We need a petrol-electric cargo hexacopter for the line crews who look after pylons and huts up in the hills. They carry insulators, rope and tools up on foot now, and batteries alone don't last. It should lift 15 kg slung from a standard M12 lifting eye (DIN 580) and stay up for at least 50 minutes with that load. We'll build about 20 a year and the crews will run and mend them themselves.

It travels on a trailer with a bed 4.2 by 1.8 m and 1 m of height under the cover, propellers on. Two people must get it ready without tools, and it must refuse to start if it isn't fully set up. Four people carry it, so aim for 84 kg dry. Expect showers, dust, 35 °C and stony ground, with touchdowns at up to 1.2 m/s. They must be able to refuel without taking covers off, and to kill everything from outside the rotors. If an engine quits, I want two minutes of flight to get down. If a rotor quits, I want it still controllable. Keep the electrics to 100 V and 16 kW in steady flight with the load, which is what our test bench can take.

We have our own assembly hall, electronics bench and a small machine shop. Around us are the usual suppliers: foundries, printing bureaus, sheet metal and tube shops, welders, heat treatment, plastics and rubber moulders, forming shops, board makers, coating and anodising. Nobody near us lays up carbon to a standard I'd fly, so buy that in finished or do without.

## Design

## What it has to lift

I plan on 120 kg at take-off: 15 kg of cargo, about 10.5 kg of petrol (14 litres) and some 94.5 kg of aircraft. Each rotor then carries 120 × 9.81 / 6 = 196 N. For gusts and climbing I want nearly twice that, 380 N.

The propellers are 1,200 mm across on a 2,600 mm rotor circle. Neighbouring shafts stand 1,300 mm apart, so the discs clear each other by 100 mm. At 2,150 rpm each takes about 10 N m; at 3,000 rpm it gives 380 N for 20 N m. The direct-drive outrunner is rated at 14 N m and peaks at 21. Hover is comfortable, but full thrust has little in hand. At 35 rpm per volt and 89 V the motor runs 3,115 rpm unloaded, so low packs cost thrust first. Turning 3,000 leaves 115 / 35 = 3.3 V for the drop in windings and controller; I need the kit's resistance before 380 N is sure.

## Getting 3.8 m onto a trailer

Spread, the rotors cover 3.8 m by about 3.45 m. The length fits the bed and the width doesn't. Folding the arms downward fails: each reaches 1,150 mm past its pivot, and the arm axis is only 675 mm above the ground. So the front and rear arms stay fixed along the trailer, and the other four swing 60° in plan until they lie parallel to them. The engines face sideways. With the blades turned in line, it measures 3.80 × 1.63 m over blade tips and crankshaft ends, and 0.87 m to the filler cap. On the road a 25 mm webbing belt at each end, closed by hand, takes a turn round each of its three arms and blades and binds them together, so no arm spreads until it's off.

Each fold has a lock pin that climbs a ramp and snaps in as the arm is spread, and a second pin that holds it folded. One reed switch finds the spread arm and another the seated pin. The autopilot can close the battery contactor only through all eight in series. The generators start the engines from the packs, so an unlocked arm means no start.

## One rotor lost

With rotors turning alternately, losing one leaves a balance only with the opposite rotor at zero, and nothing left to steer with unless that one can reverse. The order PPNNPN needs no reversing, but gives up a third of the yaw torque and two cases out of six: losing front right or rear right leaves only front and rear in balance, at 588 N each, which they can't give. Losing front left or rear left asks up to 0.3 × 1,177 = 353 N of another, too much at 1,000 m and 35 °C, where full thrust falls to about 315 N.

So the rotors alternate and can reverse, with Hall sensors to take them through zero and a mixer table for each lost rotor. The one opposite the loss steers about zero while four carry 1,177 / 4 = 294 N each. That takes 20 × 294 / 380 = 15.5 N m, above the motor's 14 N m rating, so it is only for coming down. It also stakes all six cases on the reversing: if that is too slow, none is left.

## Two engines and a buffer

One large engine would be simpler, but its failure leaves only the packs, with about a minute in hand over the two you ask for. Two 150 cc twins of 11 kW each drive a 10 kW generator. Hover takes 165 A × 89 V = 14.7 kW. With one engine out, the other gives at most 100 A through its rectifier, or 8.9 kW, and the packs the remaining 5.8 kW.

Two 12-cell packs in series hold 12 Ah × 89 V = 1.07 kWh. That is 4.4 minutes of hover on paper and perhaps three in use. The rectifiers hold the cells at 4.15 V, so the bus tops out at 24 × 4.15 = 99.6 V.

Two 12 V channels share no rail. Each feeds one engine's ignition, pump and throttle servo, and one of the autopilot's two inputs.

## Arms, pivots and two decks

Full thrust puts 380 N × 1,040 mm = 395 N m on a fold pivot. A single 4 mm plate, 200 mm wide, has a section modulus of 533 mm³ and would see 740 MPa. Two decks 100 mm apart take the moment as a couple instead. On deck centres 104 mm apart that is 3.8 kN each way, or 3,800 / (16 × 4) = 59 MPa of bearing pressure in the deck.

The arms are 75 × 1.5 mm tube in 6061-T6. Where the tube leaves its knuckle the stress is 366 N m / 6,240 mm³ = 59 MPa, and the rotor rises about 7 mm. The open pin hole 195 mm past the pivot triples 51 MPa to about 155, of 276 at yield. A 60 mm tube would give 93 MPa and twice the movement.

The decks are 7075-T6. Spars, ribs and firewalls are 10 mm 6061 plate between them. Carbon decks would be lighter, but nobody near us lays them up, and the M4 threads tapped in these would hold poorly in them.

## Landing on stones

The legs are the spring: two bent hoops of 25 × 1.5 mm 42CrMo4 tube, tempered to 38 HRC after welding. Standing, each corner carries 294 N at 315 mm from its clamp: 294 × 315 / 614 = 151 MPa. The gear sinks about 7 mm per g, so with the rotors still carrying the weight, 1.2 m/s gives 4.6 g and about 690 MPa. Yield comes near 7 g, at 1.8 m/s. Dampers would add parts and mass, and in a level landing strength doesn't call for them at this speed; without them it may bounce, so a drop test must settle whether to add them. Braces keep the skids from yielding when a stone sits under their middle.

## Fuel, heat and rain

The tank's neck passes through the roof in a grommet, so it is filled and vented outside. Four pickups, one per corner, leave about 0.5 litres at 15° of tilt. A drip tray separates the tank from the bus bars and drains overboard. The stainless tail pipes end 428 mm above the ground, well under the belly. The motor controllers are sealed and hang under the motors with their fins in the downwash. Rain and oil mist enter at the engines' arches, so the service board behind the left one and the autopilot behind the right one each stand under a hood that is open only toward the middle.

## Making twenty a year

Twenty sets don't pay for injection moulds. Flat pieces are laser-cut, with pivot holes reamed and threads tapped afterwards. Clamps and knuckles are milled. The canopy and belly are vacuum-formed ASA, which asks for 3° of draft and generous radii. The tank is rotationally moulded HDPE. End caps and both hoods are printed in PA12.

Propellers, engines, generators, controllers, packs and avionics are bought, and so are the motors' stators and magnet rings.

## Leads, assembly and service

Each arm carries two 10 mm² leads, fused at 80 A, and a signal lead inside its tube. A plug in the root lets a whole arm come off.

Pods are built on their tubes first. The lower deck is then fitted with most of what stands between the decks, the fixed arms go in, and the upper deck closes the box. Folding arms slide in and their pivot pins drop from above. Belly, generator sets and landing gear follow, then tank, packs and avionics. Propellers go on last. Eight hand knobs release the canopy.

## Check against the brief

- **15 kg on an M12 eye:** met; hover uses 10 of 14 N m, and DIN 580 rates the eye at 340 kg.
- **50 minutes:** to be tested; I estimate 65.
- **84 kg dry:** missed, at about 95 kg. Metal decks, arms and legs cost part of that; bought carbon tube for the arms would save less than 3 kg. Could five people carry it, at 95 / 5 = 19 kg each?
- **Trailer:** met, 3.80 × 1.63 × 0.87 m of 4.2 × 1.8 × 1 m with the blades in line; nothing built in holds them there, so a belt at each end does on the road.
- **Set-up without tools, no start unless locked:** met, by hand-drawn pins and eight switches. A strap on the blades alone could be left on unsensed; a belt that binds three arms and their blades together keeps the arms from their locks until it's off.
- **Two minutes after an engine failure:** to be tested; about three on the packs alone.
- **Controllable with a rotor out:** to be tested, for all six. Four rotors carry 294 N each, of 380 N near sea level and about 315 N at 1,000 m and 35 °C. Whether the opposite rotor reverses quickly enough must be tested, whether 21 N in hand is enough up there, and how long the motors stand 15.5 N m.
- **100 V:** not shown; 99.6 V leaves 17 mV a cell for errors in measuring and control. Get these from the suppliers, or set 4.1 V, in the charger too, for 98.4 V. Off the aircraft a common charger would go on to 4.2 V a cell, or 24 × 4.2 = 100.8 V, so the packs have their own, which stops at 4.15 V, with a keyed plug so that no other fits.
- **16 kW:** missed while the packs charge: 14.7 kW in hover and 24 A × 89 V make 16.8 kW. The charge limit must fall to about 10 A near sea level and to nothing higher up, and the 14.7 be measured. Even without charging, narrowly missed at 1,000 m and 35 °C, where the air is a sixth thinner and hover takes about 16.1 kW. Fill only 12 litres there: 16.1 × (118.5 / 120)^1.5 = 15.8 kW, for about 52 minutes, if the engines, a sixth weaker there at 18.3 kW together, can feed it. Both are too near their limits to count on until they're measured up there.
- **Touchdown at 1.2 m/s:** to be tested. Landing level, the hoops see 690 of some 1,050 MPa; with all the weight on one skid it could be nearly 980. One corner on a stone has to be worked out first; if it passes 1,050, the hoops need more than 1.5 mm of wall.
- **Refuelling with covers on:** met; the neck's mouth stands 9 mm above the roof.
- **Stop from outside the rotors:** met for engines, rotors and avionics, by a hand-held radio stop that cuts both 12 V channels whole, through 10 A contacts. Cutting only ignitions, pumps and contactor would leave the electronics on until the roof button is pressed. Now only the stop's own receiver stays on until then, at 1 W; the right converter, which feeds it, idles until the packs are unplugged. You asked for everything: may those two stay live?
- **Showers, dust, 35 °C:** to be tested; the test must include the heat under the autopilot's hood, behind the right engine's arch.
- **20 a year:** met without injection moulds.
- **Mending by the crews:** to be tested. A folding arm comes off at its plug and pivot, but bonded knuckles and stators need a workshop, so a list of spares has to be drawn up.

One more limit: six rotors at full thrust would draw 6 × 75 = 450 A. The rectifiers give 200 A and the pack fuse is 200 A, so the autopilot must cap the total, which the model doesn't have yet: it has to hold back thrust once the packs give 200 A. With both engines running that leaves 400 A, or 380 × (400 / 450)^(2/3) = about 350 N from each of six at once; the cap still allows one alone 380 N.

The two belts, the charger and the eye go with each aircraft; they are still to be added to the model. I won't release it until the reversing has been tested on a tether, with each rotor out in turn.

design.py (build123d, millimetres) builds the pieces and their assembly, and ends with product, the parts list, where each made piece names the folder of its shop programs. Its other words: bodies: what moves as one, the first standing still; joins: how the copies of a body hold; joints: a tree, each at 0 in the pose drawn; stops: copies that meet at the end of a range; loops: pins that close a linkage; cables: drawn only; order: each copy with the way it comes from, and how far; show: about six seconds of the product at work; carries: the load of its use; yearly: how many are made in a year; spec: the ratings, loads, sizes and flows of such a product; drives: what moves each axis; tools: tool points with their payload; balances: it walks, flies, swims or balances. Part 1 of 4:

FILE: design.py
"""Petrol-electric cargo hexacopter: six direct-drive rotors, four folding arms and two generator sets."""

import functools
import math

from build123d import *


# ---- Layout
ARM_Z = 675  # arm axes above the skids
ROTOR_R = 1300  # centre to each rotor shaft
# The rotors turn alternately, and can reverse: with one out, the one opposite steers about zero while the other four carry the weight.
# The autopilot's mixers, one for each lost rotor too, are set up from this table.
ARMS = {  # azimuth, way of folding (0: fixed), way of turning, blade azimuth
    "front": (-90, 0, -1, 4),
    "front right": (-30, -1, 1, 58),
    "rear right": (30, 1, -1, 123),
    "rear": (90, 0, 1, 0),
    "rear left": (150, -1, -1, 69),
    "front left": (210, 1, 1, 75),
}
SWUNG = {"rear right": 12}
SIDES = {"right": 0, "left": 180}  # azimuth of each generator set
CLEAR = {3: 3.4, 4: 4.5, 5: 5.5, 6: 6.6, 8: 9}  # clearance holes
PITCH = {3: 0.5, 4: 0.7, 5: 0.8, 6: 1, 8: 1.25, 10: 1.5, 12: 1.75}

BODY_X, BODY_Y, NOSE, FLANK = 557, 568, 158, 122  # half sizes of the octagon and of its end and side faces
RIM_Z, BROW_Z, ROOF_Z, SLOPE = 636, 795, 842, 30
DRAFT, EDGE_R, CANOPY_T = 3, 14, 2
SLOT_FROM, SLOT_TO, SLOT_Z, SLOT_R = 22, 470, 719, 25  # fold slots, along the corner faces
ARCH_W, ARCH_Z, ARCH_R = 200, 766, 55  # over each engine
NOTCH_R = 42  # round each fixed arm
KNOB_D, KNOB_H, KNOB_STUD = 38, 9, 16
END_KNOB, SIDE_KNOB = (110, 460), (380, 82)
KNOB_RELIEF_D, KNOB_RELIEF = 4.6, 2  # where its M6 runs out
CANOPY_POST_D, POST_THREAD_L = 14, 18
KNOB_WASHER_T, KNOB_LIFT = 1.5, 1.25  # rubber washer, free and squeezed; it stays in the relief
STOP_AT, STOP_OPENING = (-200, 330), 46  # the stop button stands on the frame and looks through the roof
NECK_OPENING, NECK_LIP = 86, 3  # the filler neck passes the roof in a grommet
BELLY_H, BELLY_T, BELLY_R, BELLY_GAP = 22, 1.9, 12, 7  # a 2 sheet as formed, on spacers under the deck
BAY_X, BAY_W, BAY_R = 347, 200, 10  # opening under each engine bay
BELLY_HOLE = 60  # under the cargo socket
BELLY_SCREW = (110, 460)
FRAME_X0, FRAME_X1, FRAME_W, FRAME_T = 332, 514, 244, 2  # bright frame under each bay
FRAME_SCREWS = [(x, y) for x in (342, 490) for y in (-112, 112)]

# ---- Arms and pods
TUBE_D, TUBE_T, TUBE_FROM, TUBE_TO = 75, 1.5, 238, 1385
BAND_AT, BAND_W, BAND_T = 640, 14, 0.4
CABLE_HOLE_AT, CABLE_HOLE = 1125, 20
CLAMP, CLAMP_T, CLAMP_GAP, CLAMP_BOLT_Y, CLAMP_EDGE = 100, 18, 1, 44, 2
POD_CLAMP_X = 69  # each side of the rotor shaft
ROOT_CLAMPS = (285, 455)  # on the fixed arms
DOWEL_D, DOWEL_L = 4, 16  # spring pin that clocks the tube in its clamp
BUNG_AT, CORE_Y, CORES = 290, 18, {"plus": 19, "signal": 4, "minus": -11}  # where the leads lie in the root
ARM_PLUG_L, ARM_PLUG_W, ARM_PLUG_T = 44, 42, 12  # sits in the bung
SEAT_THREAD_L, PLATE_SCREW_Y, PLATE_THREAD_L, HEAD_HOLE = 17, 22, 11, 13
CAP_SCREW_Y, CAP_SCREW_Z = 32, 41
CLAMP_BOLTS, CAP_SCREWS = [(0, -CLAMP_BOLT_Y), (0, CLAMP_BOLT_Y)], [(-CAP_SCREW_Y, CAP_SCREW_Z), (CAP_SCREW_Y, CAP_SCREW_Z)]
MOTOR_PLATE_T, ESC_PLATE_T, PLATE_WAIST = 4, 4, 72
CAP_L, CAP_T, CAP_R, LAMP_HOLE = 32, 2.4, 3, 12
ESC_L, ESC_W, ESC_H, ESC_FIN, ESC_FOOT = 148, 76, 46, 12, 3
GLANDS, GLAND_L, GLAND_DROP = {"phases": (-24, 18), "plus": (-6, 10), "minus": (6, 10), "lamp": (17, 7), "signal": (27, 8)}, 8, 21  # place and size
ESC_BOSS, ESC_BOSS_DROP, CASE_SCREW_DROP = (6, 46, 24), 19, 10  # on the outer end; a bright screw in each side
ESC_SCREWS = [(x, y) for x in (-48, 48) for y in (-29, 29)]

# ---- Motors
MOTOR_D, MOTOR_Z = 148, CLAMP / 2 + MOTOR_PLATE_T
BASE_T, BASE_HUB_D, BASE_H, BASE_LIP_D = 16, 68, 52, 37
BASE_WINDOW = (36, 70, 6, 5)  # inner and outer radius, count, spoke
MOTOR_PCD, MOTOR_THREAD = 55, 12
PHASES_D, PHASE_LOOP, PHASE_BEND = 13, 185, 60  # the phase cable, how far from the shaft it turns, and its radius there
LEAD_ANGLE, LEAD_SLOT, LEAD_SLOT_H = 200, 14, 13.5  # its way through the base's rim, open toward the motor plate
BEARING_BORE, BEARING_D, BEARING_W, BEARING_RING, BEARING_SPAN = 20, 42, 12, 27, 48  # 6004, sealed, clearance C3
WAVE_D, WAVE_BORE, WAVE_T, WAVE_H = 41.6, 35, 0.5, 2  # wave washer under the upper bearing, 4 high when free
UPPER_SEAT_Z = BEARING_SPAN - BEARING_W - WAVE_H
STATOR_D, STATOR_BORE, STATOR_Z, STATOR_H, SLOTS, POLES = 135, 60, 24, 24, 36, 42
RING_Z, RING_TOP, RING_T, MAGNET_T = 18, 58, 2.5, 3
STATOR_SEAT_D = STATOR_BORE - 0.05  # bonded
BELL_SPIGOT, BELL_WALL, BELL_WEB_Z, BELL_TOP, BELL_BOSS_D, HUB_Z = 4, 5, 66, 70, 64, 73
BELL_WINDOW = (38, 63, 6, 14)
BELL_VENTS, BELL_VENT_D = 12, 5
SHAFT_THREAD, SHAFT_PITCH, SHAFT_TAIL, SHAFT_COLLAR_D, SHAFT_FLANGE_D, SHAFT_TOP, SHAFT_BORE = 20, 1, 9, 26, 54, 84, 10
SHAFT_D, BEARING_SEAT_D = BEARING_BORE + 0.01, BEARING_D + 0.02  # k5 and H7
TAB_SLOT, TAB_SLOT_R, TAB_WASHER_T = 4, 7.5, 1  # for the tab washer MB4, DIN 5406
PROP_D, PROP_PITCH, PROP_HUB_D, PROP_HUB_H, PROP_PCD = 1200, 445, 64, 22, 40
PROP_WASHER_D, PROP_WASHER_T = 56, 4
BLADE = [  # radius, chord, thickness, sweep back, share of the full twist
    (20, 48, 20, 0, 0), (55, 54, 18, 0, 0.1), (100, 64, 14, 1, 0.5), (150, 80, 11, 2, 0.85), (210, 95, 10, 3, 1), (280, 103, 9, 3, 1),
    (350, 102, 8, 3, 1), (420, 92, 7, 4, 1), (490, 75, 5, 7, 1), (545, 53, 4, 13, 1), (580, 32, 3, 20, 1), (599, 10, 2, 27, 1),
]

# ---- Folds
PIVOT_R, FOLD = 260, 60
SPAR_GAP, FOLD_STOP_Y, FOLD_STOP_L = 0.5, 185, 16  # a set screw in the spar stops the folded arm; it is set with the stow pin in
KNUCKLE_L, KNUCKLE_W, KNUCKLE_FLAT, KNUCKLE_BORE = 100, 84, 32, TUBE_D + 0.3  # gap for the epoxy
KNUCKLE_TAIL = PIVOT_R - TUBE_FROM
RAMP_FROM, RAMP_FLAT, RAMP_ANGLE = 48, 18, 30  # on the knuckle's nose: lifts the lock pin as the arm is spread
PIVOT_D, PIVOT_CAP_T, PIVOT_CAP_R, PIVOT_CAP_SCREW = 16, 4, 11, 20
BUSH_D, BUSH_L, BUSH_FLANGE, BUSH_T, BUSH_CHAMFER = 18, 12, 24, 1, 1.2  # ISO 3547; the chamfer clears the radius under the flange
KNUCKLE_H = CLAMP - 2 * BUSH_T - 0.2
LOCK_X, LOCK_PIN, LOCK_TRAVEL, PLUNGER_D, PLUNGER_THREAD = 62, 10, 8, 16, 26
LOCK_HOLE, LOCK_ARM_W = LOCK_PIN + 0.1, 28
REED_X, REED_L, MAGNET_D, MAGNET_H = 38, 20, 6, 3  # a reed switch in the lock block finds the magnet in the spread knuckle
POST_D, POST_X = 16, 65
POST_Y = (KNUCKLE_W + POST_D) / 2

DECK_T, DECK_R = 4, 12
LOW_Z, TOP_Z = ARM_Z - CLAMP / 2 - DECK_T, ARM_Z + CLAMP / 2  # underside of each deck
DECK_Z = TOP_Z + DECK_T  # on the upper deck
BELLY_Z = LOW_Z - BELLY_GAP - BELLY_T
LOCK_BLOCK_T = PLUNGER_THREAD - DECK_T
LOWER_OUTLINE = [(513, 122), (330, 130), (252, 158), (194, 215), (194, 275), (248, 312), (248, 386), (186, 428), (186, 456), (122, 474)]  # one quarter
LOWER_WINDOWS = [(50, 102, 0, 104), (0, 162, 172, 268), (0, 162, 358, 440), (212, 302, 0, 90)]  # x0, x1, y0, y1
UPPER_OUTLINE = [(513, 86), (400, 88), (325, 132), (290, 182), (222, 220), (222, 378), (186, 410), (186, 456), (122, 474)]
UPPER_WINDOWS = [(0, 146, 0, 100), (0, 146, 140, 266), (0, 72, 300, 440), (131, 166, 300, 430), (372, 470, 0, 28), (200, 260, 0, 86), (310, 344, 0, 66)]
SPAR_T, SPAR_L, SPAR_RAIL, WINDOW_R = 10, 908, 12, 14
SPAR_X = PIVOT_R * math.cos(math.radians(FOLD / 2)) - KNUCKLE_W / 2 - SPAR_GAP - SPAR_T / 2
SPAR_SCREWS = (-441, -350, -185, 0, 185, 350, 441)
SPAR_WINDOWS = [(10, 62), (72, 172), (198, 260), (282, 340), (360, 430)]
RIB_AT = [r - (CLAMP_T + SPAR_T) / 2 for r in ROOT_CLAMPS]  # a cross rib behind each root clamp takes the arm's moment to the spars
RIB_L, RIB_H, RIB_POST, RIB_SCREW_Z = 2 * SPAR_X - SPAR_T, CLAMP - 1, 12, 20
RIB_WINDOWS = [(52, 100), (108, RIB_L / 2 - RIB_POST)]
STAY_X0, STAY_X1, STAY_Y, STAY_FOOT, STAY_HEEL = 196, 482, 74, 22, 9  # struts from the spars' feet to the firewalls' tops
FIREWALL_X, FIREWALL_W, FIREWALL_SCREW_Y, FIREWALL_WINDOW = 506, 190, 48, (70, 80)
GUARD_L, GUARD_Z, GUARD_T = 142, (670, 724), 3  # rubber plate round the leads that pass a spar
CARGO_D, CARGO_FLANGE_D, CARGO_FLANGE_T, CARGO_H, CARGO_PCD, CARGO_THREAD = 32, 64, 4, 22, 48, 12

# ---- Landing gear
# Chromoly tube, tempered to 38 HRC as a weldment, is the spring: at 120 kg it stands at 150 MPa, gives 7 mm a g, and yields at 7 g, a sink of 1.8 m/s.
LEG_D, LEG_T, LEG_BEND = 25, 1.5, 80
SKID_X, SKID_Y, HOOP_X, HOOP_Y, HOOP_Z = 550, 565, 358, 350, 598
BRACE_D, BRACE_T, BRACE_REACH = 22, 1, 400  # reach from the corner, along both leg and skid
JOINER_L, JOINER_COLLAR, JOINER_BOLT_Y = 124, 4, 37
SADDLE_X, SADDLE_T, SADDLE_W, SADDLE_BOLT_Y, STRAP_EAR, STRAP_WALL = 235, 16, 56, 22, 8, 3.5
TIES, TIE_W, TIE_T = (-180, -110, -40, 30, 100), 4.8, 1.3  # hold the drain hose on the front cross tube

# ---- Generator sets: origin on the crankshaft, at the engine's rear face
ENGINE_X, ENGINE_Z = 545, 655
ENGINE_PLATE_T, ENGINE_SCREW, MOUNT_D, MOUNT_H = 4, 32, 30, 30
MOUNTS = [(y, ARM_Z - ENGINE_Z + z) for y in (-75, 75) for z in (-30, 30)]
CASE_D, CASE_L, NOSE_L, CRANK_D = 76, 112, 138, 20
CYLINDER_X, CYLINDER_OUT, FIN_SIZE, FINS, FIN_FROM, FIN_PITCH = 75, 150, 84, 8, 66, 8
IGNITION_X, PLUG_X, PLUG_Y, PLUG_CAP_H, PLUG_CAP_L = 88, CYLINDER_X - 18, FIN_FROM + FINS * FIN_PITCH + 2.5, 23, 18
SILENCER_D, SILENCER_R, SILENCER_Y, SILENCER_Z, SILENCER_FROM, SILENCER_TO = 62, 9, 76, -80, 8, 146
SILENCER_T, STUB_D, STUB_Z = 0.8, 26, -177  # its wall and its outlet stub
TAIL_X, TAIL_D, TAIL_T, TAIL_L, TAIL_Z = 28, 35, 0.8, 75, -227
TAIL_RING_T, TAIL_RING_PLAY = 2, 0.2  # centres the pipe on the stub, and stands half out of it for the weld
INTAKE_X, FILTER_Z, FILTER_H, FILTER_D = 64, -140, 62, 92
GENERATOR_D, GENERATOR_TO, GENERATOR_HUB_TO, GENERATOR_PCD = 134, 222, 230, 50
TAPER_FROM, TAPER_L, TAPER = 198, 30, 1 / 10  # the bell's seat; its nut, at 45 N m, draws it on with 24 kN, which holds 150 N m
KEY_W, KEY_L, KEY_X, KEY_FLOOR = 4, 16, 212, 6.5  # DIN 6885
FAN_D, FAN_HUB_D, FAN_HUB_H, FAN_WASHER_D, FAN_WASHER_T, FAN_PCD, FAN_SPIGOT = 240, 44, 16, 48, 5, 34, 20
THROTTLE_Z, LINK_L, LEVER, LEVER_X, LINK_T, THROTTLE_SWING = -68, 42, 22, 17, 2.5, 40
SERVO_Z = THROTTLE_Z - LINK_L
SERVO_L, SERVO_W, SERVO_AXIS = 40.4, 20, 10.1  # standard hobby servo
SERVO_SCREWS = [(y, SERVO_Z + z) for y in (-34.85, 14.65) for z in (-5, 5)]
RECTIFIER_X, RECTIFIER_L, RECTIFIER_W, RECTIFIER_H, RECTIFIER_FIN = 420, 120, 170, 40, 24
RECTIFIER_SOCKETS, SOCKET_H = {"plus": (-45, -12), "minus": (-45, 6), "signal": (-45, 24)}, 5
PHASE_SOCKET, PHASE_PITCH = (10, -7), 8
RECTIFIER_SCREWS = [(x, y) for x in (-50, 50) for y in (-77, 77)]

# ---- Tank, batteries and electrics
TANK_W, TANK_L, TANK_H, TANK_T, TANK_R = 380, 530, 84, 3, 14  # holds 15 litres: 14 of petrol, and air
TANK_RIB_X, TANK_RIB_R, TANK_RIB_H = 64, 18, 6  # grooves that stiffen top and bottom
FOAM_T, PAD_W, PAD_L, PAD_T = 8, 24, 120, 5.5  # the straps squeeze the pads by 30 %
LINER_W, LINER_H, STRAP_GAP = 36, 16, 7  # foam that takes up the scatter of tank and packs
SEAL_SQUEEZE, SEAL_BEAD = 0.5, 1.5
NECK_D, NECK_H, NECK_R, FILLER_D = 76, 32, 6, 50  # in the tank's middle, through the roof: it is filled and vented outside
PICKUP_AT, PICKUP_D, PICKUP_PORT, SENDER_AT = (150, 190), 24, (24, 10), (0, 80)  # a pickup in each corner leaves 0.5 litres at 15 degrees of tilt
DRIP_GAP, DRIP_H, DRIP_T, DRIP_R, DRIP_CORNER = 4, 14, 0.9, 5, 16  # tray under the tank, a 1 sheet as formed
SHEET_T, SHEET_R, FOOT_L, FOOT_SCREW, TAB_L, TAB_W, STRAP_W = 2, 2, 22, 13, 26, 60, 40
STRAP_Y = TANK_L / 2 - 30
BATTERY_L, BATTERY_W, BATTERY_H, BATTERY_Y, BATTERY_LINK_X = 200, 128, 64, 368, 60
BAR_X, BAR_W, BAR_T, BAR_L, BAR_FOOT_Y = 24, 20, 5, 210, 94
BAR_SCREWS = (-65, -39, -13, 13, 39, 65)
INSULATORS = {1: 50, -1: 30}  # height under the plus and the minus bar
TERMINALS = {  # tab thickness, barrel diameter and reach
    "Ring terminal": (0.8, 5, 22), "Cable lug": (1.5, 7, 30), "Rectifier lug": (1.5, 8, 32), "Battery lug": (2, 10, 36), "Arm fuse": (1.5, 7, 54), "Rectifier fuse": (1.5, 8, 54),
}
LIMITER_D, LIMITER_L = 14, 24  # body of the two fuses
CONTACTOR_Y, FOOT_X, FLANGE_T = 150, 38, 3  # the fuse stands opposite
CONVERTER_X, CONVERTER_FOOT_Y = 128, 54
PUMP_X, PUMP_FOOT_Y, COUPLING_D = 285, 48, 12
HOSE_D, HOSE_HOLE, HOSE_AT, HOSE_INLET = 8, 12, (320, 92), (11, -79)  # fuel hose: through both decks, and through the engine plate
DRAIN_AT, DRAIN_OUT = (TANK_RIB_X, -240), (140, -HOOP_Y - (LEG_D + HOSE_D) / 2)  # the tray drains under a groove of the tank, and through the belly
LANE_Z, LEAD_Y, LEAD_Z = 707, 24, {1: 694, -1: 682}  # signal leads under the upper deck; the rectifiers' plus and minus leads
STOP_HOLE, STOP_PLATE_T, STOP_POST_Y, STOP_POST = 22.5, 3, 32, 90
RECEIVER_L, RECEIVER_W, RECEIVER_H = 44, 30, 22  # of the radio stop, between the posts of the button
AVIONICS_X, TRAY_L, TRAY_W, TRAY_T, DAMPER_H = 415, 140, 124, 2, 15
DAMPERS = [(x, y) for x in (-58, 58) for y in (-50, 50)]
BOARD_L, BOARD_W, BOARD_T, STANDOFF_H = 120, 128, 1.6, 10
BOARD_HOLES = [(x, y) for x in (-55, 0, 55) for y in (-43, 43)]
HOOD_GAP, HOOD_H, HOOD_T, HOOD_SCREW_Y = 3, 88, 1.5, 76  # over the service board, open only toward the middle
AUTOPILOT_HOOD_H = 104  # clears the radio's aerials
PLUGS = {  # each lead's socket on the service board, and the lane and height at which it leaves the hood
    "front left": (44, -56, -54, 38), "front": (44, -47, -48, 38), "front right": (44, -38, -42, 38),
    "rear left": (44, 56, 54, 38), "rear": (44, 47, 42, 38), "rear right": (44, 38, 36, 38),
    "left rectifier": (44, -27, -24, 33), "left ignition": (44, -17, -18, 33), "left servo": (44, 6, 18, 33),
    "right rectifier": (44, 27, 24, 40), "right ignition": (44, 17, 18, 40), "right servo": (44, -6, -18, 40),
    "left pump": (28, -10, 0, 64), "right pump": (28, 10, -24, 46), "contactor": (28, 54, 48, 46), "level": (28, 0, 6, 70),
    "front pack": (28, -42, -44, 64), "rear pack": (28, 42, 26, 76), "locks": (28, -54, -56, 64), "autopilot": (12, 0, -36, 53),
    "left converter": (-52, -30, -30, 59), "right converter": (-52, 30, 30, 59), "left stop": (-52, -14, 34, 70), "right stop": (-52, 14, 42, 70),
    "left receiver": (-28, -57, 50, 81), "right receiver": (-28, 57, 58, 70),
}
LANES = (18, 54)  # the leads that go under the upper deck lie between these, on both sides
ANTENNA_AT, ANTENNA_MAST = (200, 310), 60

LOW, HIGH = (Align.CENTER, Align.CENTER, Align.MIN), (Align.CENTER, Align.CENTER, Align.MAX)
FROM_X = (Align.MIN, Align.CENTER, Align.CENTER)


def polar(r, angle):
    return r * math.cos(math.radians(angle)), r * math.sin(math.radians(angle))


def circle_of(pcd, count=4, start=45):
    return [polar(pcd / 2, start + 360 * k / count) for k in range(count)]


def four(x, y):
    return [(x, y), (-x, y), (-x, -y), (x, -y)]


def both(points):
    """The points, and the same again half a turn round the centre."""
    return [*points, *[(-x, -y) for x, y in points]]


def at_pivots(x, y):
    """A point given from a fold pivot, along the spread arm and away from the fold, at all four folds."""
    (px, py), (ux, uy) = polar(PIVOT_R, FOLD / 2), polar(1, FOLD / 2)
    return four(px + x * ux + y * uy, py + x * uy - y * ux)


def turned(*profile):
    """A solid of revolution about Z through (radius, z) corners."""
    with BuildPart() as solid:
        with BuildSketch(Plane.XZ):
            Polygon(*profile, align=None)
        revolve(axis=Axis.Z)
    return solid.part


def rod(d, z0, z1, at=(0, 0), mode=Mode.ADD):
    """Adds or cuts a round along Z in the part that is being built."""
    with Locations((*at, z0)):
        Cylinder(d / 2, z1 - z0, align=LOW, mode=mode)


def spoked_windows(inner, outer, count, spoke, corner=5.5):
    with BuildSketch() as windows:
        Circle(outer)
        Circle(inner, mode=Mode.SUBTRACT)
        with PolarLocations(0, count):
            Rectangle(outer + 1, spoke, align=(Align.MIN, Align.CENTER), mode=Mode.SUBTRACT)
        fillet(windows.vertices(), corner)
    return windows.sketch


# ======== Canopy and belly

OCTAGON = [(BODY_X, -FLANK), (BODY_X, FLANK), (NOSE, BODY_Y), (-NOSE, BODY_Y), (-BODY_X, FLANK), (-BODY_X, -FLANK), (-NOSE, -BODY_Y), (NOSE, -BODY_Y)]
LEAN = math.tan(math.radians(DRAFT))
KNOBS = four(*END_KNOB) + four(*SIDE_KNOB)


def shell_body(height, radius, wall=0, past=0, brow=None):
    """The drafted octagon from its rim upward; with a wall, the room inside it, which runs past the rim."""
    with BuildPart() as body:
        with BuildSketch(Plane.XY.offset(-past)):
            Polygon(*OCTAGON, align=None)
            if wall:
                offset(amount=past * LEAN - wall, kind=Kind.INTERSECTION)
        extrude(amount=height - wall + past, taper=DRAFT)
        for end in (1, -1) if brow else ():
            up, out = polar(1, SLOPE)
            split(bisect_by=Plane((0, end * (BODY_Y - brow * LEAN), brow), z_dir=(0, end * out, up)).offset(-wall), keep=Keep.BOTTOM)
        fillet([edge for edge in body.edges() if edge.center().Z > 1 - past], radius - wall)
    return body.part


def canopy_body(wall=0, past=0):
    return shell_body(ROOF_Z - RIM_Z, EDGE_R, wall, past, BROW_Z - RIM_Z)


def canopy_notches():
    """Each notch in the rim: its middle on the rim, the way along the wall, width, height and corner radius."""
    notches = [((0, s * BODY_Y), (1, 0), 2 * NOTCH_R, ARM_Z + NOTCH_R - RIM_Z, NOTCH_R) for s in (1, -1)]
    notches += [((s * BODY_X, 0), (0, 1), ARCH_W, ARCH_Z - RIM_Z, ARCH_R) for s in (1, -1)]
    for sx, sy in four(1, 1):
        start = Vector(sx * NOSE, sy * BODY_Y)
        along = (Vector(sx * BODY_X, sy * FLANK) - start).normalized()
        middle = start + along * (SLOT_FROM + SLOT_TO) / 2
        notches.append(((middle.X, middle.Y), (along.X, along.Y), SLOT_TO - SLOT_FROM, SLOT_Z - RIM_Z, SLOT_R))
    return notches


def make_canopy():
    with BuildPart() as canopy:
        add(canopy_body())
        add(canopy_body(CANOPY_T, 1), mode=Mode.SUBTRACT)
        for middle, (ux, uy), width, height, corner in canopy_notches():
            with BuildSketch(Plane((*middle, 0), x_dir=(ux, uy, 0), z_dir=(uy, -ux, 0))):
                if corner < width / 2:
                    RectangleRounded(width, 2 * height, corner)
                else:
                    SlotOverall(2 * height, width, rotation=90)
            extrude(amount=14, both=True, mode=Mode.SUBTRACT)
        with Locations(Plane.XY.offset(ROOF_Z - RIM_Z)):
            Hole(NECK_OPENING / 2, 2 * CANOPY_T)
            with Locations(*KNOBS):
                Hole(CLEAR[8] / 2, 2 * CANOPY_T)
            with Locations(STOP_AT):
                Hole(STOP_OPENING / 2, 2 * CANOPY_T)
    return canopy.part


def make_panel_grommet(hole, bore, flange, panel, lip):
    """The panel lies on z = 0."""
    with BuildPart() as grommet:
        rod(flange, -lip, 0)
        rod(flange, panel, panel + lip)
        fillet([grommet.edges().sort_by(Axis.Z)[k] for k in (0, -1)], lip / 2)
        rod(hole, 0, panel)
        Hole(bore / 2)
    return grommet.part


def belly_body(wall=0, past=0):
    return shell_body(BELLY_H, BELLY_R, wall, past)


BELLY_SCREWS = both(FRAME_SCREWS) + four(*BELLY_SCREW)


def belly_openings():
    with BuildSketch() as openings:
        Circle(BELLY_HOLE / 2)
        with Locations(*[(x, -y) for x, y in (*both([HOSE_AT]), DRAIN_OUT)]):
            Circle(HOSE_D)
        with Locations(*four(SADDLE_X, HOOP_Y)):
            RectangleRounded(SADDLE_T + 6, SADDLE_W + 6, 5.5)
        with Locations(*both([((BAY_X + BODY_X) / 2 + BAY_R, 0)])):
            RectangleRounded(BODY_X - BAY_X + 2 * BAY_R, BAY_W, BAY_R)
    return openings.sketch


def make_belly_tray():
    """As it lies on its tool, bottom upward."""
    with BuildPart() as belly:
        add(belly_body())
        add(belly_body(BELLY_T, 1), mode=Mode.SUBTRACT)
        extrude(belly_openings(), BELLY_H, mode=Mode.SUBTRACT)
        with Locations(*BELLY_SCREWS):
            Hole(CLEAR[5] / 2)  # M4, with play for the formed shell
    return belly.part


def make_bay_frame():
    """Carries a rectifier, and holds the belly round its opening."""
    with BuildPart() as frame:
        with BuildSketch():
            with Locations(((FRAME_X0 + FRAME_X1) / 2, 0)):
                RectangleRounded(FRAME_X1 - FRAME_X0, FRAME_W, 8)
            with Locations(*FRAME_SCREWS):
                Circle(CLEAR[4] / 2, mode=Mode.SUBTRACT)
            with Locations((RECTIFIER_X, 0)):
                RectangleRounded(RECTIFIER_L + 24, RECTIFIER_W - 30, 4, mode=Mode.SUBTRACT)
                with Locations(*RECTIFIER_SCREWS):
                    Circle(CLEAR[5] / 2, mode=Mode.SUBTRACT)
        extrude(amount=FRAME_T)
    return frame.part


def tapped_post(d, length):
    with BuildPart() as post:
        Cylinder(d / 2, length, align=LOW)
        chamfer(post.edges().filter_by(GeomType.CIRCLE), 0.5)
        for bore, depth in ((6, POST_THREAD_L), (5, POST_THREAD_L + 3)):
            rod(bore, 0, depth, mode=Mode.SUBTRACT)
            rod(bore, length - depth, length, mode=Mode.SUBTRACT)
    return post.part


CANOPY_POST_L = ROOF_Z - CANOPY_T - DECK_Z


def make_canopy_post():
    return tapped_post(CANOPY_POST_D, CANOPY_POST_L)


def make_canopy_knob():
    with BuildPart() as knob:
        Cylinder(KNOB_D / 2, KNOB_H, align=LOW)
        chamfer(knob.edges().filter_by(GeomType.CIRCLE), 1)
        Cylinder(3, KNOB_STUD, align=HIGH)
        chamfer(knob.edges().group_by(Axis.Z)[0], 0.6)
        rod(6, -KNOB_RELIEF, 0, mode=Mode.SUBTRACT)
        rod(KNOB_RELIEF_D, -KNOB_RELIEF, 0)
    return knob.part


# ======== Arms and pods: x along the arm


TUBE_PIVOT_HOLE, DOWEL_HOLE, DOWELS_AT = PIVOT_D + 0.5, DOWEL_D + 0.2, (*ROOT_CLAMPS, ROTOR_R + POD_CLAMP_X)


def make_arm_tube():
    """Origin at the aircraft's centre."""
    with BuildPart() as tube:
        with BuildSketch(Plane.YZ.offset(TUBE_FROM)):
            Circle(TUBE_D / 2)
            Circle(TUBE_D / 2 - TUBE_T, mode=Mode.SUBTRACT)
        extrude(amount=TUBE_TO - TUBE_FROM)
        rod(TUBE_PIVOT_HOLE, -TUBE_D, TUBE_D, (PIVOT_R, 0), Mode.SUBTRACT)
        rod(CABLE_HOLE, -TUBE_D, 0, (CABLE_HOLE_AT, 0), Mode.SUBTRACT)
        for x in DOWELS_AT:
            rod(DOWEL_HOLE, 0, TUBE_D, (x, 0), Mode.SUBTRACT)
    return tube.part


def clamp_profile():
    with BuildSketch() as profile:
        with Locations((0, CLAMP_GAP / 2)):
            Rectangle(CLAMP, (CLAMP - CLAMP_GAP) / 2, align=(Align.CENTER, Align.MIN))
        fillet(profile.vertices().group_by(Axis.Y)[-1], CLAMP_EDGE)
        Circle(TUBE_D / 2, mode=Mode.SUBTRACT)
    return profile.sketch


def clamp_half(bolt_hole):
    with BuildPart() as half:
        extrude(Plane.YZ * clamp_profile(), CLAMP_T / 2, both=True)
        with Locations(*CLAMP_BOLTS):
            Hole(bolt_hole / 2)
        with Locations(Plane.YZ):
            with Locations(*CAP_SCREWS):
                Hole(2)
    return half.part


def make_clamp_cap():
    """The lower half: the clamp bolts bear on it, and two M5 hold the plate under it."""
    with BuildPart() as cap:
        add(clamp_half(CLEAR[6]))
        for at in both([(0, PLATE_SCREW_Y)]):
            rod(5, CLAMP / 2 - PLATE_THREAD_L, CLAMP / 2, at, Mode.SUBTRACT)
            rod(4.2, CLAMP / 2 - PLATE_THREAD_L - 2.5, CLAMP / 2, at, Mode.SUBTRACT)
    return cap.part


def make_clamp_seat():
    """The upper half: tapped M6 from the split for the clamp bolts, and from above for the plate on it."""
    with BuildPart() as seat:
        add(clamp_half(5))
        Hole(DOWEL_D / 2)
        for at in CLAMP_BOLTS:
            rod(6, CLAMP_GAP / 2, CLAMP_GAP / 2 + SEAT_THREAD_L, at, Mode.SUBTRACT)
            rod(6, CLAMP / 2 - SEAT_THREAD_L, CLAMP / 2, at, Mode.SUBTRACT)
    return seat.part


def make_motor_plate():
    """Lies on both clamps, and is drawn in between them."""
    sag, land = (CLAMP - PLATE_WAIST) / 2, POD_CLAMP_X - CLAMP_T / 2
    radius = (land**2 + sag**2) / (2 * sag)
    with BuildPart() as plate:
        with BuildSketch():
            RectangleRounded(2 * POD_CLAMP_X + CLAMP_T, CLAMP, CLAMP_EDGE)
            with Locations(*both([(0, PLATE_WAIST / 2 + radius)])):
                Circle(radius, mode=Mode.SUBTRACT)
        extrude(amount=MOTOR_PLATE_T)
        with Locations(*four(POD_CLAMP_X, CLAMP_BOLT_Y)):
            Hole(CLEAR[6] / 2)
        Hole(BASE_LIP_D / 2)  # its rim keeps the lower bearing in
        with Locations(*circle_of(MOTOR_PCD)):
            Hole(CLEAR[6] / 2)
    return plate.part


def controller_plate_blank():
    with BuildSketch() as blank:
        RectangleRounded(2 * POD_CLAMP_X + CLAMP_T, ESC_W, 4)
        RectangleRounded(76, 46, 10, mode=Mode.SUBTRACT)
        with Locations(*four(POD_CLAMP_X, PLATE_SCREW_Y)):
            Circle(CLEAR[5] / 2, mode=Mode.SUBTRACT)
    return blank.sketch


def make_controller_plate():
    with BuildPart() as plate:
        extrude(controller_plate_blank(), ESC_PLATE_T)
        with Locations(*ESC_SCREWS):
            Hole(2)
    return plate.part


def make_end_cap():
    """Origin on the outer clamp's outer face; its cheeks cover that clamp's sides."""
    inside = CLAMP + 0.6
    with BuildPart() as cap:
        with Locations((-CLAMP_T, 0, 0)):
            Box(CAP_L + CLAMP_T, inside + 2 * CAP_T, CLAMP, align=FROM_X)
        fillet(cap.faces().sort_by(Axis.X)[-1].edges(), CAP_R)
        with Locations((-CLAMP_T, 0, 0)):
            Box(CLAMP_T, inside, CLAMP, align=FROM_X, mode=Mode.SUBTRACT)
        with BuildSketch(Plane.YZ):
            RectangleRounded(inside, CLAMP - 2 * CAP_T, 3)
            with Locations(*four(CAP_SCREW_Y, CAP_SCREW_Z + 4.5)):
                RectangleRounded(13, 22, 6, mode=Mode.SUBTRACT)  # screw bosses
        extrude(amount=CAP_L - CAP_T, mode=Mode.SUBTRACT)
        with Locations(Plane.YZ.offset(CAP_L)):
            Hole(LAMP_HOLE / 2)
            with Locations(*four(CAP_SCREW_Y, CAP_SCREW_Z)):
                CounterBoreHole(CLEAR[4] / 2, 4, 7)
    return cap.part


def make_lamp():
    with BuildPart() as lamp:
        Cylinder(10, 3, align=LOW)
        with Locations((0, 0, 3)):
            Sphere(8, arc_size1=0, align=LOW)
        Cylinder(LAMP_HOLE / 2 - 0.05, 14, align=HIGH)
    return lamp.part


def make_band():
    with BuildPart() as band:
        with BuildSketch(Plane.YZ):
            Circle(TUBE_D / 2 + BAND_T)
            Circle(TUBE_D / 2, mode=Mode.SUBTRACT)
        extrude(amount=BAND_W / 2, both=True)
    return band.part


def make_grommet():
    """As it lies in the tube's underside."""
    with BuildPart() as grommet:
        rod(CABLE_HOLE + 6, -TUBE_D, 0)
        with BuildSketch(Plane.YZ):
            Circle(TUBE_D / 2 + 2)
            Circle(TUBE_D / 2 - TUBE_T - 1.5, mode=Mode.SUBTRACT)
        extrude(amount=CABLE_HOLE, both=True, mode=Mode.INTERSECT)
        with BuildPart(mode=Mode.SUBTRACT):  # the groove that takes the wall
            with BuildSketch(Plane.YZ):
                Circle(TUBE_D / 2)
                Circle(TUBE_D / 2 - TUBE_T, mode=Mode.SUBTRACT)
            extrude(amount=CABLE_HOLE, both=True)
            Hole(CABLE_HOLE / 2)
        rod(CABLE_HOLE - 3, -TUBE_D, 0, mode=Mode.SUBTRACT)
    return grommet.part


def make_bung():
    """Foam, squeezed into the tube's root; it holds the arm's plug off the wall and the pivot pin."""
    with BuildPart() as bung:
        with BuildSketch():
            Circle(TUBE_D / 2 - TUBE_T + 1)
            with Locations((CORE_Y, CORES["signal"])):
                SlotOverall(ARM_PLUG_W - 2, ARM_PLUG_T - 2, rotation=90, mode=Mode.SUBTRACT)
        extrude(amount=FOAM_T)
    return bung.part


def make_arm_plug():
    """Both halves, mated."""
    with BuildPart() as plug:
        with BuildSketch():
            SlotOverall(ARM_PLUG_W, ARM_PLUG_T, rotation=90)
        extrude(amount=ARM_PLUG_L / 2, both=True)
        chamfer(plug.edges().filter_by(Plane.XY), 1)
    return plug.part


def make_controller():
    """Hangs under its plate, fins downward; its sealed sockets face the body."""
    with BuildPart() as case:
        with Locations((0, 0, -ESC_FOOT)):
            Box(ESC_L, ESC_W, ESC_H - ESC_FOOT, align=HIGH)
        chamfer(case.faces().sort_by(Axis.Z)[0].edges().filter_by(Axis.Y), 10)
        fillet(case.edges().filter_by(Axis.Z), 5)
        with Locations((0, 0, -ESC_H)):
            with GridLocations(0, 7, 1, 7):
                Box(ESC_L, 4, ESC_FIN, align=LOW, mode=Mode.SUBTRACT)
        with Locations((0, 0, -18)):  # seam of the lid
            with GridLocations(0, ESC_W, 1, 2):
                Box(ESC_L, 1.6, 1.5, mode=Mode.SUBTRACT)
        with BuildSketch(Plane.YZ.offset(ESC_L / 2)):
            with Locations((0, -ESC_BOSS_DROP)):
                RectangleRounded(*ESC_BOSS[1:], 3)
        extrude(amount=ESC_BOSS[0], taper=10)
        with Locations(*[(0, side * ESC_W / 2, -CASE_SCREW_DROP) for side in (1, -1)]):
            Cylinder(2.5, 20, rotation=(90, 0, 0), mode=Mode.SUBTRACT)
        with Locations(Plane.YZ.offset(-ESC_L / 2)):
            for y, d in GLANDS.values():
                with Locations((y, -GLAND_DROP)):
                    Cylinder(d / 2, GLAND_L, align=HIGH)
        for at in ESC_SCREWS:
            rod(16, -ESC_FOOT, 0, at)
            rod(CLEAR[4], -ESC_H, 0, at, Mode.SUBTRACT)
            rod(8, -ESC_H, -36, at, Mode.SUBTRACT)
    return case.part


# ======== Motors: z from the motor plate


def make_motor_base():
    """The lower bearing lies between its shoulder and the motor plate, and takes the lift; the upper one slides on a wave washer."""
    with BuildPart() as base:
        rod(MOTOR_D, 0, BASE_T)
        rod(BASE_HUB_D, 0, STATOR_Z)
        rod(STATOR_SEAT_D, 0, BASE_H)
        rod(BEARING_SEAT_D, 0, BEARING_W, mode=Mode.SUBTRACT)
        rod(BEARING_SEAT_D, UPPER_SEAT_Z, BASE_H, mode=Mode.SUBTRACT)
        chamfer(base.edges().group_by(Axis.Z)[-1], 0.8)
        chamfer(base.edges().group_by(Axis.Z)[0], 0.5)
        Hole(BASE_LIP_D / 2)
        extrude(spoked_windows(*BASE_WINDOW), BASE_T, mode=Mode.SUBTRACT)
        for at in circle_of(MOTOR_PCD):
            rod(6, 0, MOTOR_THREAD, at, Mode.SUBTRACT)
            rod(5, 0, MOTOR_THREAD + 4, at, Mode.SUBTRACT)
        with PolarLocations(MOTOR_D / 2, 1, LEAD_ANGLE):
            Box(20, LEAD_SLOT, LEAD_SLOT_H, align=LOW, mode=Mode.SUBTRACT)
    return base.part


BELL_SPIGOT_D = MOTOR_D - 2 * RING_T - 0.05
BELL_BORE = SHAFT_D - 0.03  # pressed on the shaft
BELL_VENT_Z = (RING_TOP + BELL_WEB_Z) / 2


def make_motor_bell():
    with BuildPart() as bell:
        rod(MOTOR_D, RING_TOP, BELL_TOP)
        chamfer(bell.edges().group_by(Axis.Z)[-1], 1.5)
        rod(BELL_BOSS_D, BELL_TOP, HUB_Z)
        rod(BELL_SPIGOT_D, RING_TOP - BELL_SPIGOT, RING_TOP)
        chamfer(bell.edges().group_by(Axis.Z)[0], 0.5)
        rod(MOTOR_D - 2 * BELL_WALL, 0, BELL_WEB_Z, mode=Mode.SUBTRACT)
        Hole(BELL_BORE / 2)
        extrude(Pos(Z=BELL_WEB_Z) * spoked_windows(*BELL_WINDOW), BELL_TOP - BELL_WEB_Z, mode=Mode.SUBTRACT)
        with Locations(*circle_of(PROP_PCD)):
            Hole(CLEAR[6] / 2)
        with Locations((0, 0, BELL_VENT_Z)):
            with PolarLocations(MOTOR_D / 2, BELL_VENTS):
                Cylinder(BELL_VENT_D / 2, 4 * BELL_WALL, rotation=(0, 90, 0), mode=Mode.SUBTRACT)
    return bell.part


SHAFT_RELIEF_D, SHAFT_RELIEF = 18.4, (0.5, 2.5)  # inside the bearing, so that the tab washer lies on the thread


def make_motor_shaft():
    with BuildPart() as shaft:
        rod(SHAFT_D, SHAFT_RELIEF[1], SHAFT_TOP)
        chamfer(shaft.edges().group_by(Axis.Z)[-1], 0.5)
        rod(SHAFT_COLLAR_D, BEARING_SPAN, RING_TOP)
        rod(SHAFT_FLANGE_D, RING_TOP, BELL_WEB_Z)
        rod(SHAFT_RELIEF_D, *SHAFT_RELIEF)
        rod(SHAFT_THREAD, -SHAFT_TAIL, SHAFT_RELIEF[0])
        chamfer(shaft.edges().group_by(Axis.Z)[0], 1)
        Hole(SHAFT_BORE / 2)
        with BuildSketch(Plane.XY.offset(SHAFT_RELIEF[0])):
            with Locations((TAB_SLOT_R, 0)):
                RectangleRounded(8, TAB_SLOT, 1.5, align=(Align.MIN, Align.CENTER))
        extrude(amount=-SHAFT_TAIL - SHAFT_RELIEF[0], mode=Mode.SUBTRACT)
        with Locations(*circle_of(PROP_PCD)):
            Hole(3)
    return shaft.part


def make_shaft_nut():
    """KM4, DIN 981."""
    with BuildPart() as nut:
        add(turned((SHAFT_THREAD / 2, 0), (13, 0), (16, 1.7), (16, 6), (SHAFT_THREAD / 2, 6)))
        with PolarLocations(16, 4):
            Box(4, TAB_SLOT, 6, align=LOW, mode=Mode.SUBTRACT)
    return nut.part


def make_tab_washer():
    """MB4: the inner tab lies in the shaft's slot, and one outer tab is bent into the nut."""
    r, t = SHAFT_THREAD / 2 + 0.05, TAB_WASHER_T
    with BuildPart() as washer:
        add(turned((r, 0), (13.2, 0), (17.5, 2), (17.1, 2 + 0.9 * t), (13, t), (r, t)))
        with PolarLocations(17, 11, 180 / 11):
            Box(7, 4.5, 4, align=LOW, mode=Mode.SUBTRACT)
        with Locations((r, 0)):
            Box(3, TAB_SLOT - 0.2, t, align=LOW)
        with Locations((14.6, 0, t)):
            Box(t, TAB_SLOT - 0.2, 4, align=LOW)
    return washer.part


def make_wave_washer():
    """Three waves, at its working height."""
    wave = (WAVE_H - WAVE_T) / 2
    edge = lambda d: Edge.make_spline([(*polar(d / 2, angle), wave + polar(wave, 3 * angle)[0]) for angle in range(0, 360, 10)], periodic=True)
    with BuildPart() as washer:
        extrude(Face.make_surface_from_curves(edge(WAVE_BORE), edge(WAVE_D)), amount=WAVE_T, dir=(0, 0, 1))
    return washer.part


SPACER_L, SPACER_BORE = BEARING_SPAN - 2 * BEARING_W, BEARING_BORE + 0.3


def make_bearing_spacer():
    with BuildPart() as spacer:
        Cylinder(SHAFT_COLLAR_D / 2, SPACER_L, align=LOW)
        Hole(SPACER_BORE / 2)
    return spacer.part


def make_bearing_inner():
    with BuildPart() as ring:
        Cylinder(BEARING_RING / 2, BEARING_W, align=LOW)
        Hole(BEARING_BORE / 2)
    return ring.part


def make_bearing_outer():
    """With its balls and seals."""
    with BuildPart() as ring:
        Cylinder(BEARING_D / 2, BEARING_W, align=LOW)
        rod(BASE_LIP_D - 1, 0, 0.3, mode=Mode.SUBTRACT)
        rod(BASE_LIP_D - 1, BEARING_W - 0.3, BEARING_W, mode=Mode.SUBTRACT)
        Hole(BEARING_RING / 2 + 0.05)
    return ring.part


def stator_stack(d, bore, height, slots):
    """Toothed laminations on a spoked carrier."""
    with BuildPart() as stack:
        with BuildSketch():
            Circle(d / 2)
            Circle(d / 2 - 2, mode=Mode.SUBTRACT)
            with PolarLocations(d / 2 - 1, slots, 180 / slots):
                Rectangle(4, 2, mode=Mode.SUBTRACT)
            with PolarLocations(d / 2 - 10.5, slots):
                Rectangle(19, 4)
            Circle(d / 2 - 19)
            Circle(bore / 2, mode=Mode.SUBTRACT)
            with PolarLocations((d / 2 - 19 + bore / 2) / 2, 12):
                Circle((d / 2 - 19 - bore / 2) / 2 - 3.5, mode=Mode.SUBTRACT)
        extrude(amount=height)
    return stack.part


def make_stator_stack():
    return stator_stack(STATOR_D, STATOR_BORE, STATOR_H, SLOTS)


def make_stator_windings():
    """A coil on each tooth, the ring of links between them, and the lead-out that hangs into the base."""
    d, height, slots = STATOR_D, STATOR_H, SLOTS
    with BuildPart() as coils:
        with BuildSketch(Plane.YZ.offset(d / 2 - 18), mode=Mode.PRIVATE) as turns:
            with Locations((0, height / 2)):
                Rectangle(8, height + 9)
                Rectangle(4, height, mode=Mode.SUBTRACT)
        coil = extrude(turns.sketch, 15, mode=Mode.PRIVATE)
        with PolarLocations(0, slots):
            add(coil)
        with BuildSketch(Plane.XY.offset(-4)):
            Circle(d / 2 - 16)
            Circle(d / 2 - 20, mode=Mode.SUBTRACT)
        extrude(amount=3)
        rod(PHASES_D + 1, 0.5 - STATOR_Z, -2, polar(50, LEAD_ANGLE))
    return coils.part


def make_magnet_ring():
    inside = MOTOR_D / 2 - RING_T
    with BuildPart() as ring:
        rod(MOTOR_D, RING_Z, RING_TOP)
        Hole(inside)
        with Locations((0, 0, STATOR_Z)):
            with PolarLocations(inside - MAGNET_T, POLES):
                Box(MAGNET_T + 0.2, 8, STATOR_H, align=(Align.MIN, Align.CENTER, Align.MIN))
    return ring.part


def blade_section(radius, chord, thick, sweep, twist, hand):
    """A cambered section across the blade; hand 1 leads with its +y edge."""
    plane = Plane((radius, -hand * sweep, 0), x_dir=(0, hand, 0), z_dir=(1, 0, 0)).rotated((hand * twist, 0, 0))
    up = 1 if plane.y_dir.Z > 0 else -1
    camber = 0.035 * chord * min(twist / 5, 1)
    stations = [(0.004, 0.1), (0.06, 0.6), (0.2, 0.95), (0.4, 1), (0.65, 0.75), (0.87, 0.36), (1, 0.07)]
    face = lambda side: [((0.45 - s) * chord, up * (camber * 4 * s * (1 - s) + side * thick * share / 2)) for s, share in stations]
    with BuildSketch(plane) as section:
        with BuildLine():
            outline = Spline(*face(1)[::-1], *face(-1))
            Line(outline @ 1, outline @ 0)
        make_face()
    return section.sketch


def two_blades(scale, hand):
    rows = [(r * scale, c * scale**0.8, t * scale**0.5, s * scale, share * math.degrees(math.atan(PROP_PITCH / (2 * math.pi * r)))) for r, c, t, s, share in BLADE]
    with BuildPart() as blades:
        blade = loft([blade_section(*row, hand) for row in rows], mode=Mode.PRIVATE)
        with PolarLocations(0, 2):
            add(blade)
    return blades.part


def make_propeller(hand):
    with BuildPart() as propeller:
        Cylinder(PROP_HUB_D / 2, PROP_HUB_H)
        add(two_blades(1, hand))
        Hole(BEARING_BORE / 2 + 0.05)
        with Locations(*circle_of(PROP_PCD)):
            Hole(3.2)
    return propeller.part


def make_propeller_washer():
    with BuildPart() as washer:
        with BuildSketch():
            Circle(PROP_WASHER_D / 2)
            Circle(BEARING_BORE / 2, mode=Mode.SUBTRACT)
            with Locations(*circle_of(PROP_PCD)):
                Circle(CLEAR[6] / 2, mode=Mode.SUBTRACT)
        extrude(amount=PROP_WASHER_T)
    return washer.part


# ======== Folds: origin on the pivot


def knuckle_profile():
    w, h, flat = KNUCKLE_W / 2, KNUCKLE_H / 2, KNUCKLE_FLAT / 2
    with BuildSketch() as profile:
        Polygon((w, -flat), (w, flat), (flat, h), (-flat, h), (-w, flat), (-w, -flat), (-flat, -h), (flat, -h), align=None)
    return profile.sketch


def knuckle_ramps():
    """What the nose lacks of the profile: a slope on each side of the lock hole."""
    flat, top, (run, fall) = RAMP_FLAT / 2, KNUCKLE_H / 2, polar(KNUCKLE_FLAT / 2, RAMP_ANGLE)
    with BuildSketch() as ramps:
        Polygon((flat, top), (flat + run, top - fall), (flat + run, top), align=None)
        mirror(about=Plane.YZ)
    return ramps.sketch


KNUCKLE_DOWEL_X, MAGNET_HOLE = ROOT_CLAMPS[0] - PIVOT_R, MAGNET_D + 0.1


def make_knuckle():
    """A spring pin sets the tube's depth and roll while the epoxy cures."""
    top = KNUCKLE_H / 2
    with BuildPart() as knuckle:
        extrude(Plane.YZ.offset(-KNUCKLE_TAIL) * knuckle_profile(), KNUCKLE_L)
        with Locations(Plane.YZ):
            Hole(KNUCKLE_BORE / 2)
        chamfer(knuckle.edges().filter_by(GeomType.CIRCLE), 0.5)
        extrude(Plane.YZ.offset(RAMP_FROM) * knuckle_ramps(), KNUCKLE_L, mode=Mode.SUBTRACT)
        with Locations(Pos(Z=top), Pos(Z=-top) * Rot(X=180)):
            CounterSinkHole(BUSH_D / 2, BUSH_D / 2 + BUSH_CHAMFER, top, 90)
        with Locations((LOCK_X, 0, top)):
            CounterSinkHole(LOCK_HOLE / 2, LOCK_HOLE / 2 + 0.5, top, 90)
        rod(DOWEL_D, 0, top, (KNUCKLE_DOWEL_X, 0), Mode.SUBTRACT)
        rod(MAGNET_HOLE, top - MAGNET_H, top, (REED_X, 0), Mode.SUBTRACT)
    return knuckle.part


def make_bush():
    with BuildPart() as bush:
        rod(BUSH_D, BUSH_T - BUSH_L, 0)
        chamfer(bush.edges().group_by(Axis.Z)[0], 0.3)
        rod(BUSH_FLANGE, 0, BUSH_T)
        chamfer(bush.edges().group_by(Axis.Z)[-1], 0.5)  # leads it in between the decks
        fillet(bush.edges().filter_by_position(Axis.Z, 0, 0).sort_by(SortBy.RADIUS)[0], 1)
        Hole(PIVOT_D / 2)
    return bush.part


PIVOT_L, PIVOT_SHANK_D, PIVOT_THREAD_L = DECK_Z + LOCK_BLOCK_T - LOW_Z + 2, PIVOT_D - 0.04, 18
PIVOT_CAP_SCREWS = [(PIVOT_CAP_SCREW, 0), polar(PIVOT_CAP_SCREW, -FOLD)]

def make_pivot_pin():
    """Goes in from above and hangs by its cap, so that nothing squeezes the bushes."""
    with BuildPart() as pin:
        Cylinder(PIVOT_SHANK_D / 2, PIVOT_L, align=LOW)
        chamfer(pin.edges().filter_by(GeomType.CIRCLE), 1)
        rod(8, PIVOT_L - PIVOT_THREAD_L, PIVOT_L, mode=Mode.SUBTRACT)
        rod(6.8, PIVOT_L - PIVOT_THREAD_L - 3.8, PIVOT_L, mode=Mode.SUBTRACT)
    return pin.part


def make_pivot_cap():
    """Its two screws go through the lock block into the upper deck."""
    with BuildPart() as cap:
        with BuildSketch():
            Polygon((0, 0), *PIVOT_CAP_SCREWS[::-1], align=None)
            offset(amount=PIVOT_CAP_R / 2)
            Circle(PIVOT_CAP_R)
            Circle(CLEAR[8] / 2, mode=Mode.SUBTRACT)
            with Locations(*PIVOT_CAP_SCREWS):
                Circle(CLEAR[4] / 2, mode=Mode.SUBTRACT)
        extrude(amount=PIVOT_CAP_T / 2, both=True)
    return cap.part


def make_stop_post():
    return tapped_post(POST_D, CLAMP)


PLUNGERS = {"lock": (LOCK_X, 0), "stow": polar(LOCK_X, -FOLD)}  # over the knuckle's hole when the arm is spread, and when it is folded


def lock_block_profile():
    """One arm for each plunger, and a third for the stop post."""
    w = LOCK_ARM_W / 2
    fork, heel = w / math.tan(math.radians(FOLD / 2)), w * math.tan(math.radians(45 - FOLD / 2))
    tip = [tuple(Vector(LOCK_X + w, side * w).rotate(Axis.Z, -FOLD))[:2] for side in (-1, 1)]
    with BuildSketch() as profile:
        Polygon((-w, w), (-w, -heel), *tip, (fork, -w), (LOCK_X + w + 2, -w), (LOCK_X + w + 2, POST_Y + 10), (POST_X - 12, POST_Y + 10), (POST_X - 22, w), align=None)
        fillet(profile.vertices(), 10)
    return profile.sketch


def make_lock_block():
    with BuildPart() as block:
        extrude(lock_block_profile(), LOCK_BLOCK_T / 2, both=True)
        with Locations((0, 0)):
            Hole(PIVOT_D / 2)
        with Locations(*PLUNGERS.values()):
            Hole(PLUNGER_D / 2)  # M16 x 1.5
        with Locations((REED_X, 0)):
            Hole(4)  # M8
        with Locations(*PIVOT_CAP_SCREWS):
            Hole(CLEAR[4] / 2)
        with Locations((POST_X, POST_Y)):
            Hole(CLEAR[6] / 2)  # tightened with the arm locked, which sets block and post
    return block.part


def make_plunger_body(sensed):
    """The lock plunger carries a reed switch, which closes when its pin is right down."""
    with BuildPart() as body:
        Cylinder(PLUNGER_D / 2, PLUNGER_THREAD, align=HIGH)
        chamfer(body.edges().group_by(Axis.Z)[0], 0.9)
        with BuildSketch():
            RegularPolygon(9.5, 6, major_radius=False)
        extrude(amount=8)
        if sensed:
            with Locations((9, 0, 1)):
                Box(8, 16, 6.5, align=(Align.MIN, Align.CENTER, Align.MIN))
        Hole(LOCK_PIN / 2 + 0.03)
    return body.part


def make_plunger_pin():
    with BuildPart() as pin:
        add(turned((0, 8.3), (9.6, 8.3), (9.6, 17), (15.5, 25), (15.5, 31), (8, 37.3), (0, 37.3)))
        rod(LOCK_PIN, -PLUNGER_THREAD - LOCK_TRAVEL, 9)
        chamfer(pin.edges().group_by(Axis.Z)[0], 0.8)
    return pin.part


def make_reed_switch():
    with BuildPart() as switch:
        Cylinder(4, REED_L, align=HIGH)
        with BuildSketch():
            RegularPolygon(5.5, 6, major_radius=False)
        extrude(amount=5)
        rod(9, 5, 14)
    return switch.part


# ======== Frame

ROOT_BOLTS, ROOT_SCREWS = ([p for r in ROOT_CLAMPS for p in four(x, r)] for x in (CLAMP_BOLT_Y, PLATE_SCREW_Y))
SPAR_BOLTS, FIREWALL_BOLTS = both([(SPAR_X, y) for y in SPAR_SCREWS]), four(FIREWALL_X, FIREWALL_SCREW_Y)
SADDLE_BOLTS = four(SADDLE_X, HOOP_Y - SADDLE_BOLT_Y) + four(SADDLE_X, HOOP_Y + SADDLE_BOLT_Y)
STRAP_FOOT_X, CAGE_FOOT_X = (width / 2 + STRAP_GAP + SHEET_T + FOOT_SCREW for width in (TANK_W, BATTERY_L))
POWER_SCREWS = four(FOOT_X, CONTACTOR_Y) + four(CONVERTER_X, CONVERTER_FOOT_Y)
STOP_POSTS = [(STOP_AT[0], STOP_AT[1] + y) for y in (-STOP_POST_Y, STOP_POST_Y)]
DECK_DOWELS, HOOD_SCREWS = four(SPAR_X, RIB_AT[0]), both([(0, HOOD_SCREW_Y)])  # the pins line up the pivot holes of both decks
TANK_PADS, BATTERY_PADS = four(160, 185) + both([(0, 120)]), four(84, BATTERY_Y)
LOWER_HOLES = {
    CLEAR[6]: SPAR_BOLTS + FIREWALL_BOLTS + SADDLE_BOLTS + at_pivots(POST_X, POST_Y) + four(BAR_X, BAR_FOOT_Y) + four(STAY_X0, STAY_Y),
    CLEAR[5]: ROOT_SCREWS, HEAD_HOLE: ROOT_BOLTS, HOSE_HOLE: both([HOSE_AT]), CARGO_D + 0.4: [(0, 0)],
}
LOWER_TAPS = {4: BELLY_SCREWS + POWER_SCREWS + circle_of(CARGO_PCD, 4, 0)}
UPPER_HOLES = {
    CLEAR[6]: ROOT_BOLTS + SPAR_BOLTS + FIREWALL_BOLTS + at_pivots(POST_X, POST_Y) + KNOBS + both([ANTENNA_AT]) + STOP_POSTS + four(STAY_X1, STAY_Y),
    CLEAR[5]: both([(0, ROOT_CLAMPS[1])]),  # to drive out the spring pins
    HOSE_HOLE: both([HOSE_AT]),
    PLUNGER_D + 1: [at for plunger in PLUNGERS.values() for at in at_pivots(*plunger)],
}
UPPER_TAPS = {
    4: four(STRAP_FOOT_X, STRAP_Y) + four(CAGE_FOOT_X, BATTERY_Y) + four(PUMP_X, PUMP_FOOT_Y) + [(AVIONICS_X + x, y) for x, y in DAMPERS]
    + four(AVIONICS_X, HOOD_SCREW_Y) + [at for screw in PIVOT_CAP_SCREWS for at in at_pivots(*screw)],
    3: [(x - AVIONICS_X, y) for x, y in BOARD_HOLES],
}


def deck_blank(quarter, windows, holes):
    """One quarter's outline and windows, mirrored both ways, with the clearance holes."""
    half = [(x, -y) for x, y in quarter[::-1]] + quarter
    with BuildSketch() as blank:
        Polygon(*both(half), align=None)
        fillet(blank.vertices(), DECK_R)
        for x0, x1, y0, y1 in windows:
            x0, y0 = x0 or -x1, y0 or -y1
            with Locations(*set(four((x0 + x1) / 2, (y0 + y1) / 2))):
                RectangleRounded(x1 - x0, y1 - y0, DECK_R, mode=Mode.SUBTRACT)
        for d, places in holes.items():
            with Locations(*places):
                Circle(d / 2, mode=Mode.SUBTRACT)
    return blank.sketch


def lower_deck_blank():
    bay = (RECTIFIER_X - RECTIFIER_L / 2 - 12, RECTIFIER_X + RECTIFIER_L / 2 + 10, 0, RECTIFIER_W / 2 + 8)
    return deck_blank(LOWER_OUTLINE, [*LOWER_WINDOWS, bay], LOWER_HOLES)


def upper_deck_blank():
    return deck_blank(UPPER_OUTLINE, UPPER_WINDOWS, UPPER_HOLES)


def deck(blank, taps):
    with BuildPart() as plate:
        extrude(blank, DECK_T)
        with Locations(*at_pivots(0, 0)):
            Hole(PIVOT_D / 2)
        with Locations(*DECK_DOWELS):
            Hole(DOWEL_D / 2)
        for d, places in taps.items():
            with Locations(*places):
                Hole(d / 2)
    return plate.part


def make_lower_deck():
    return deck(lower_deck_blank(), LOWER_TAPS)


def make_upper_deck():
    return deck(upper_deck_blank(), UPPER_TAPS)


EDGE_THREAD_L, DOWEL_DEPTH = 14, DOWEL_L - DECK_T + 1


def web(blank, screws):
    """An upright plate between the decks, lying flat, tapped M6 in both long edges."""
    with BuildPart() as plate:
        extrude(blank, SPAR_T / 2, both=True)
        for side in (1, -1):
            with Locations(Plane((0, side * CLAMP / 2, 0), x_dir=(1, 0, 0), z_dir=(0, side, 0))):
                with Locations(*[(x, 0) for x in screws]):
                    Hole(3, EDGE_THREAD_L)
                    Hole(2.5, EDGE_THREAD_L + 4)
    return plate.part


def spar_blank():
    with BuildSketch() as blank:
        Rectangle(SPAR_L, CLAMP)
        for start, end in SPAR_WINDOWS:
            with Locations(*both([((start + end) / 2, 0)])):
                RectangleRounded(end - start, CLAMP - 2 * SPAR_RAIL, WINDOW_R, mode=Mode.SUBTRACT)
    return blank.sketch


RIB_ENDS = [at for r in RIB_AT for at in four(r, RIB_SCREW_Z)]
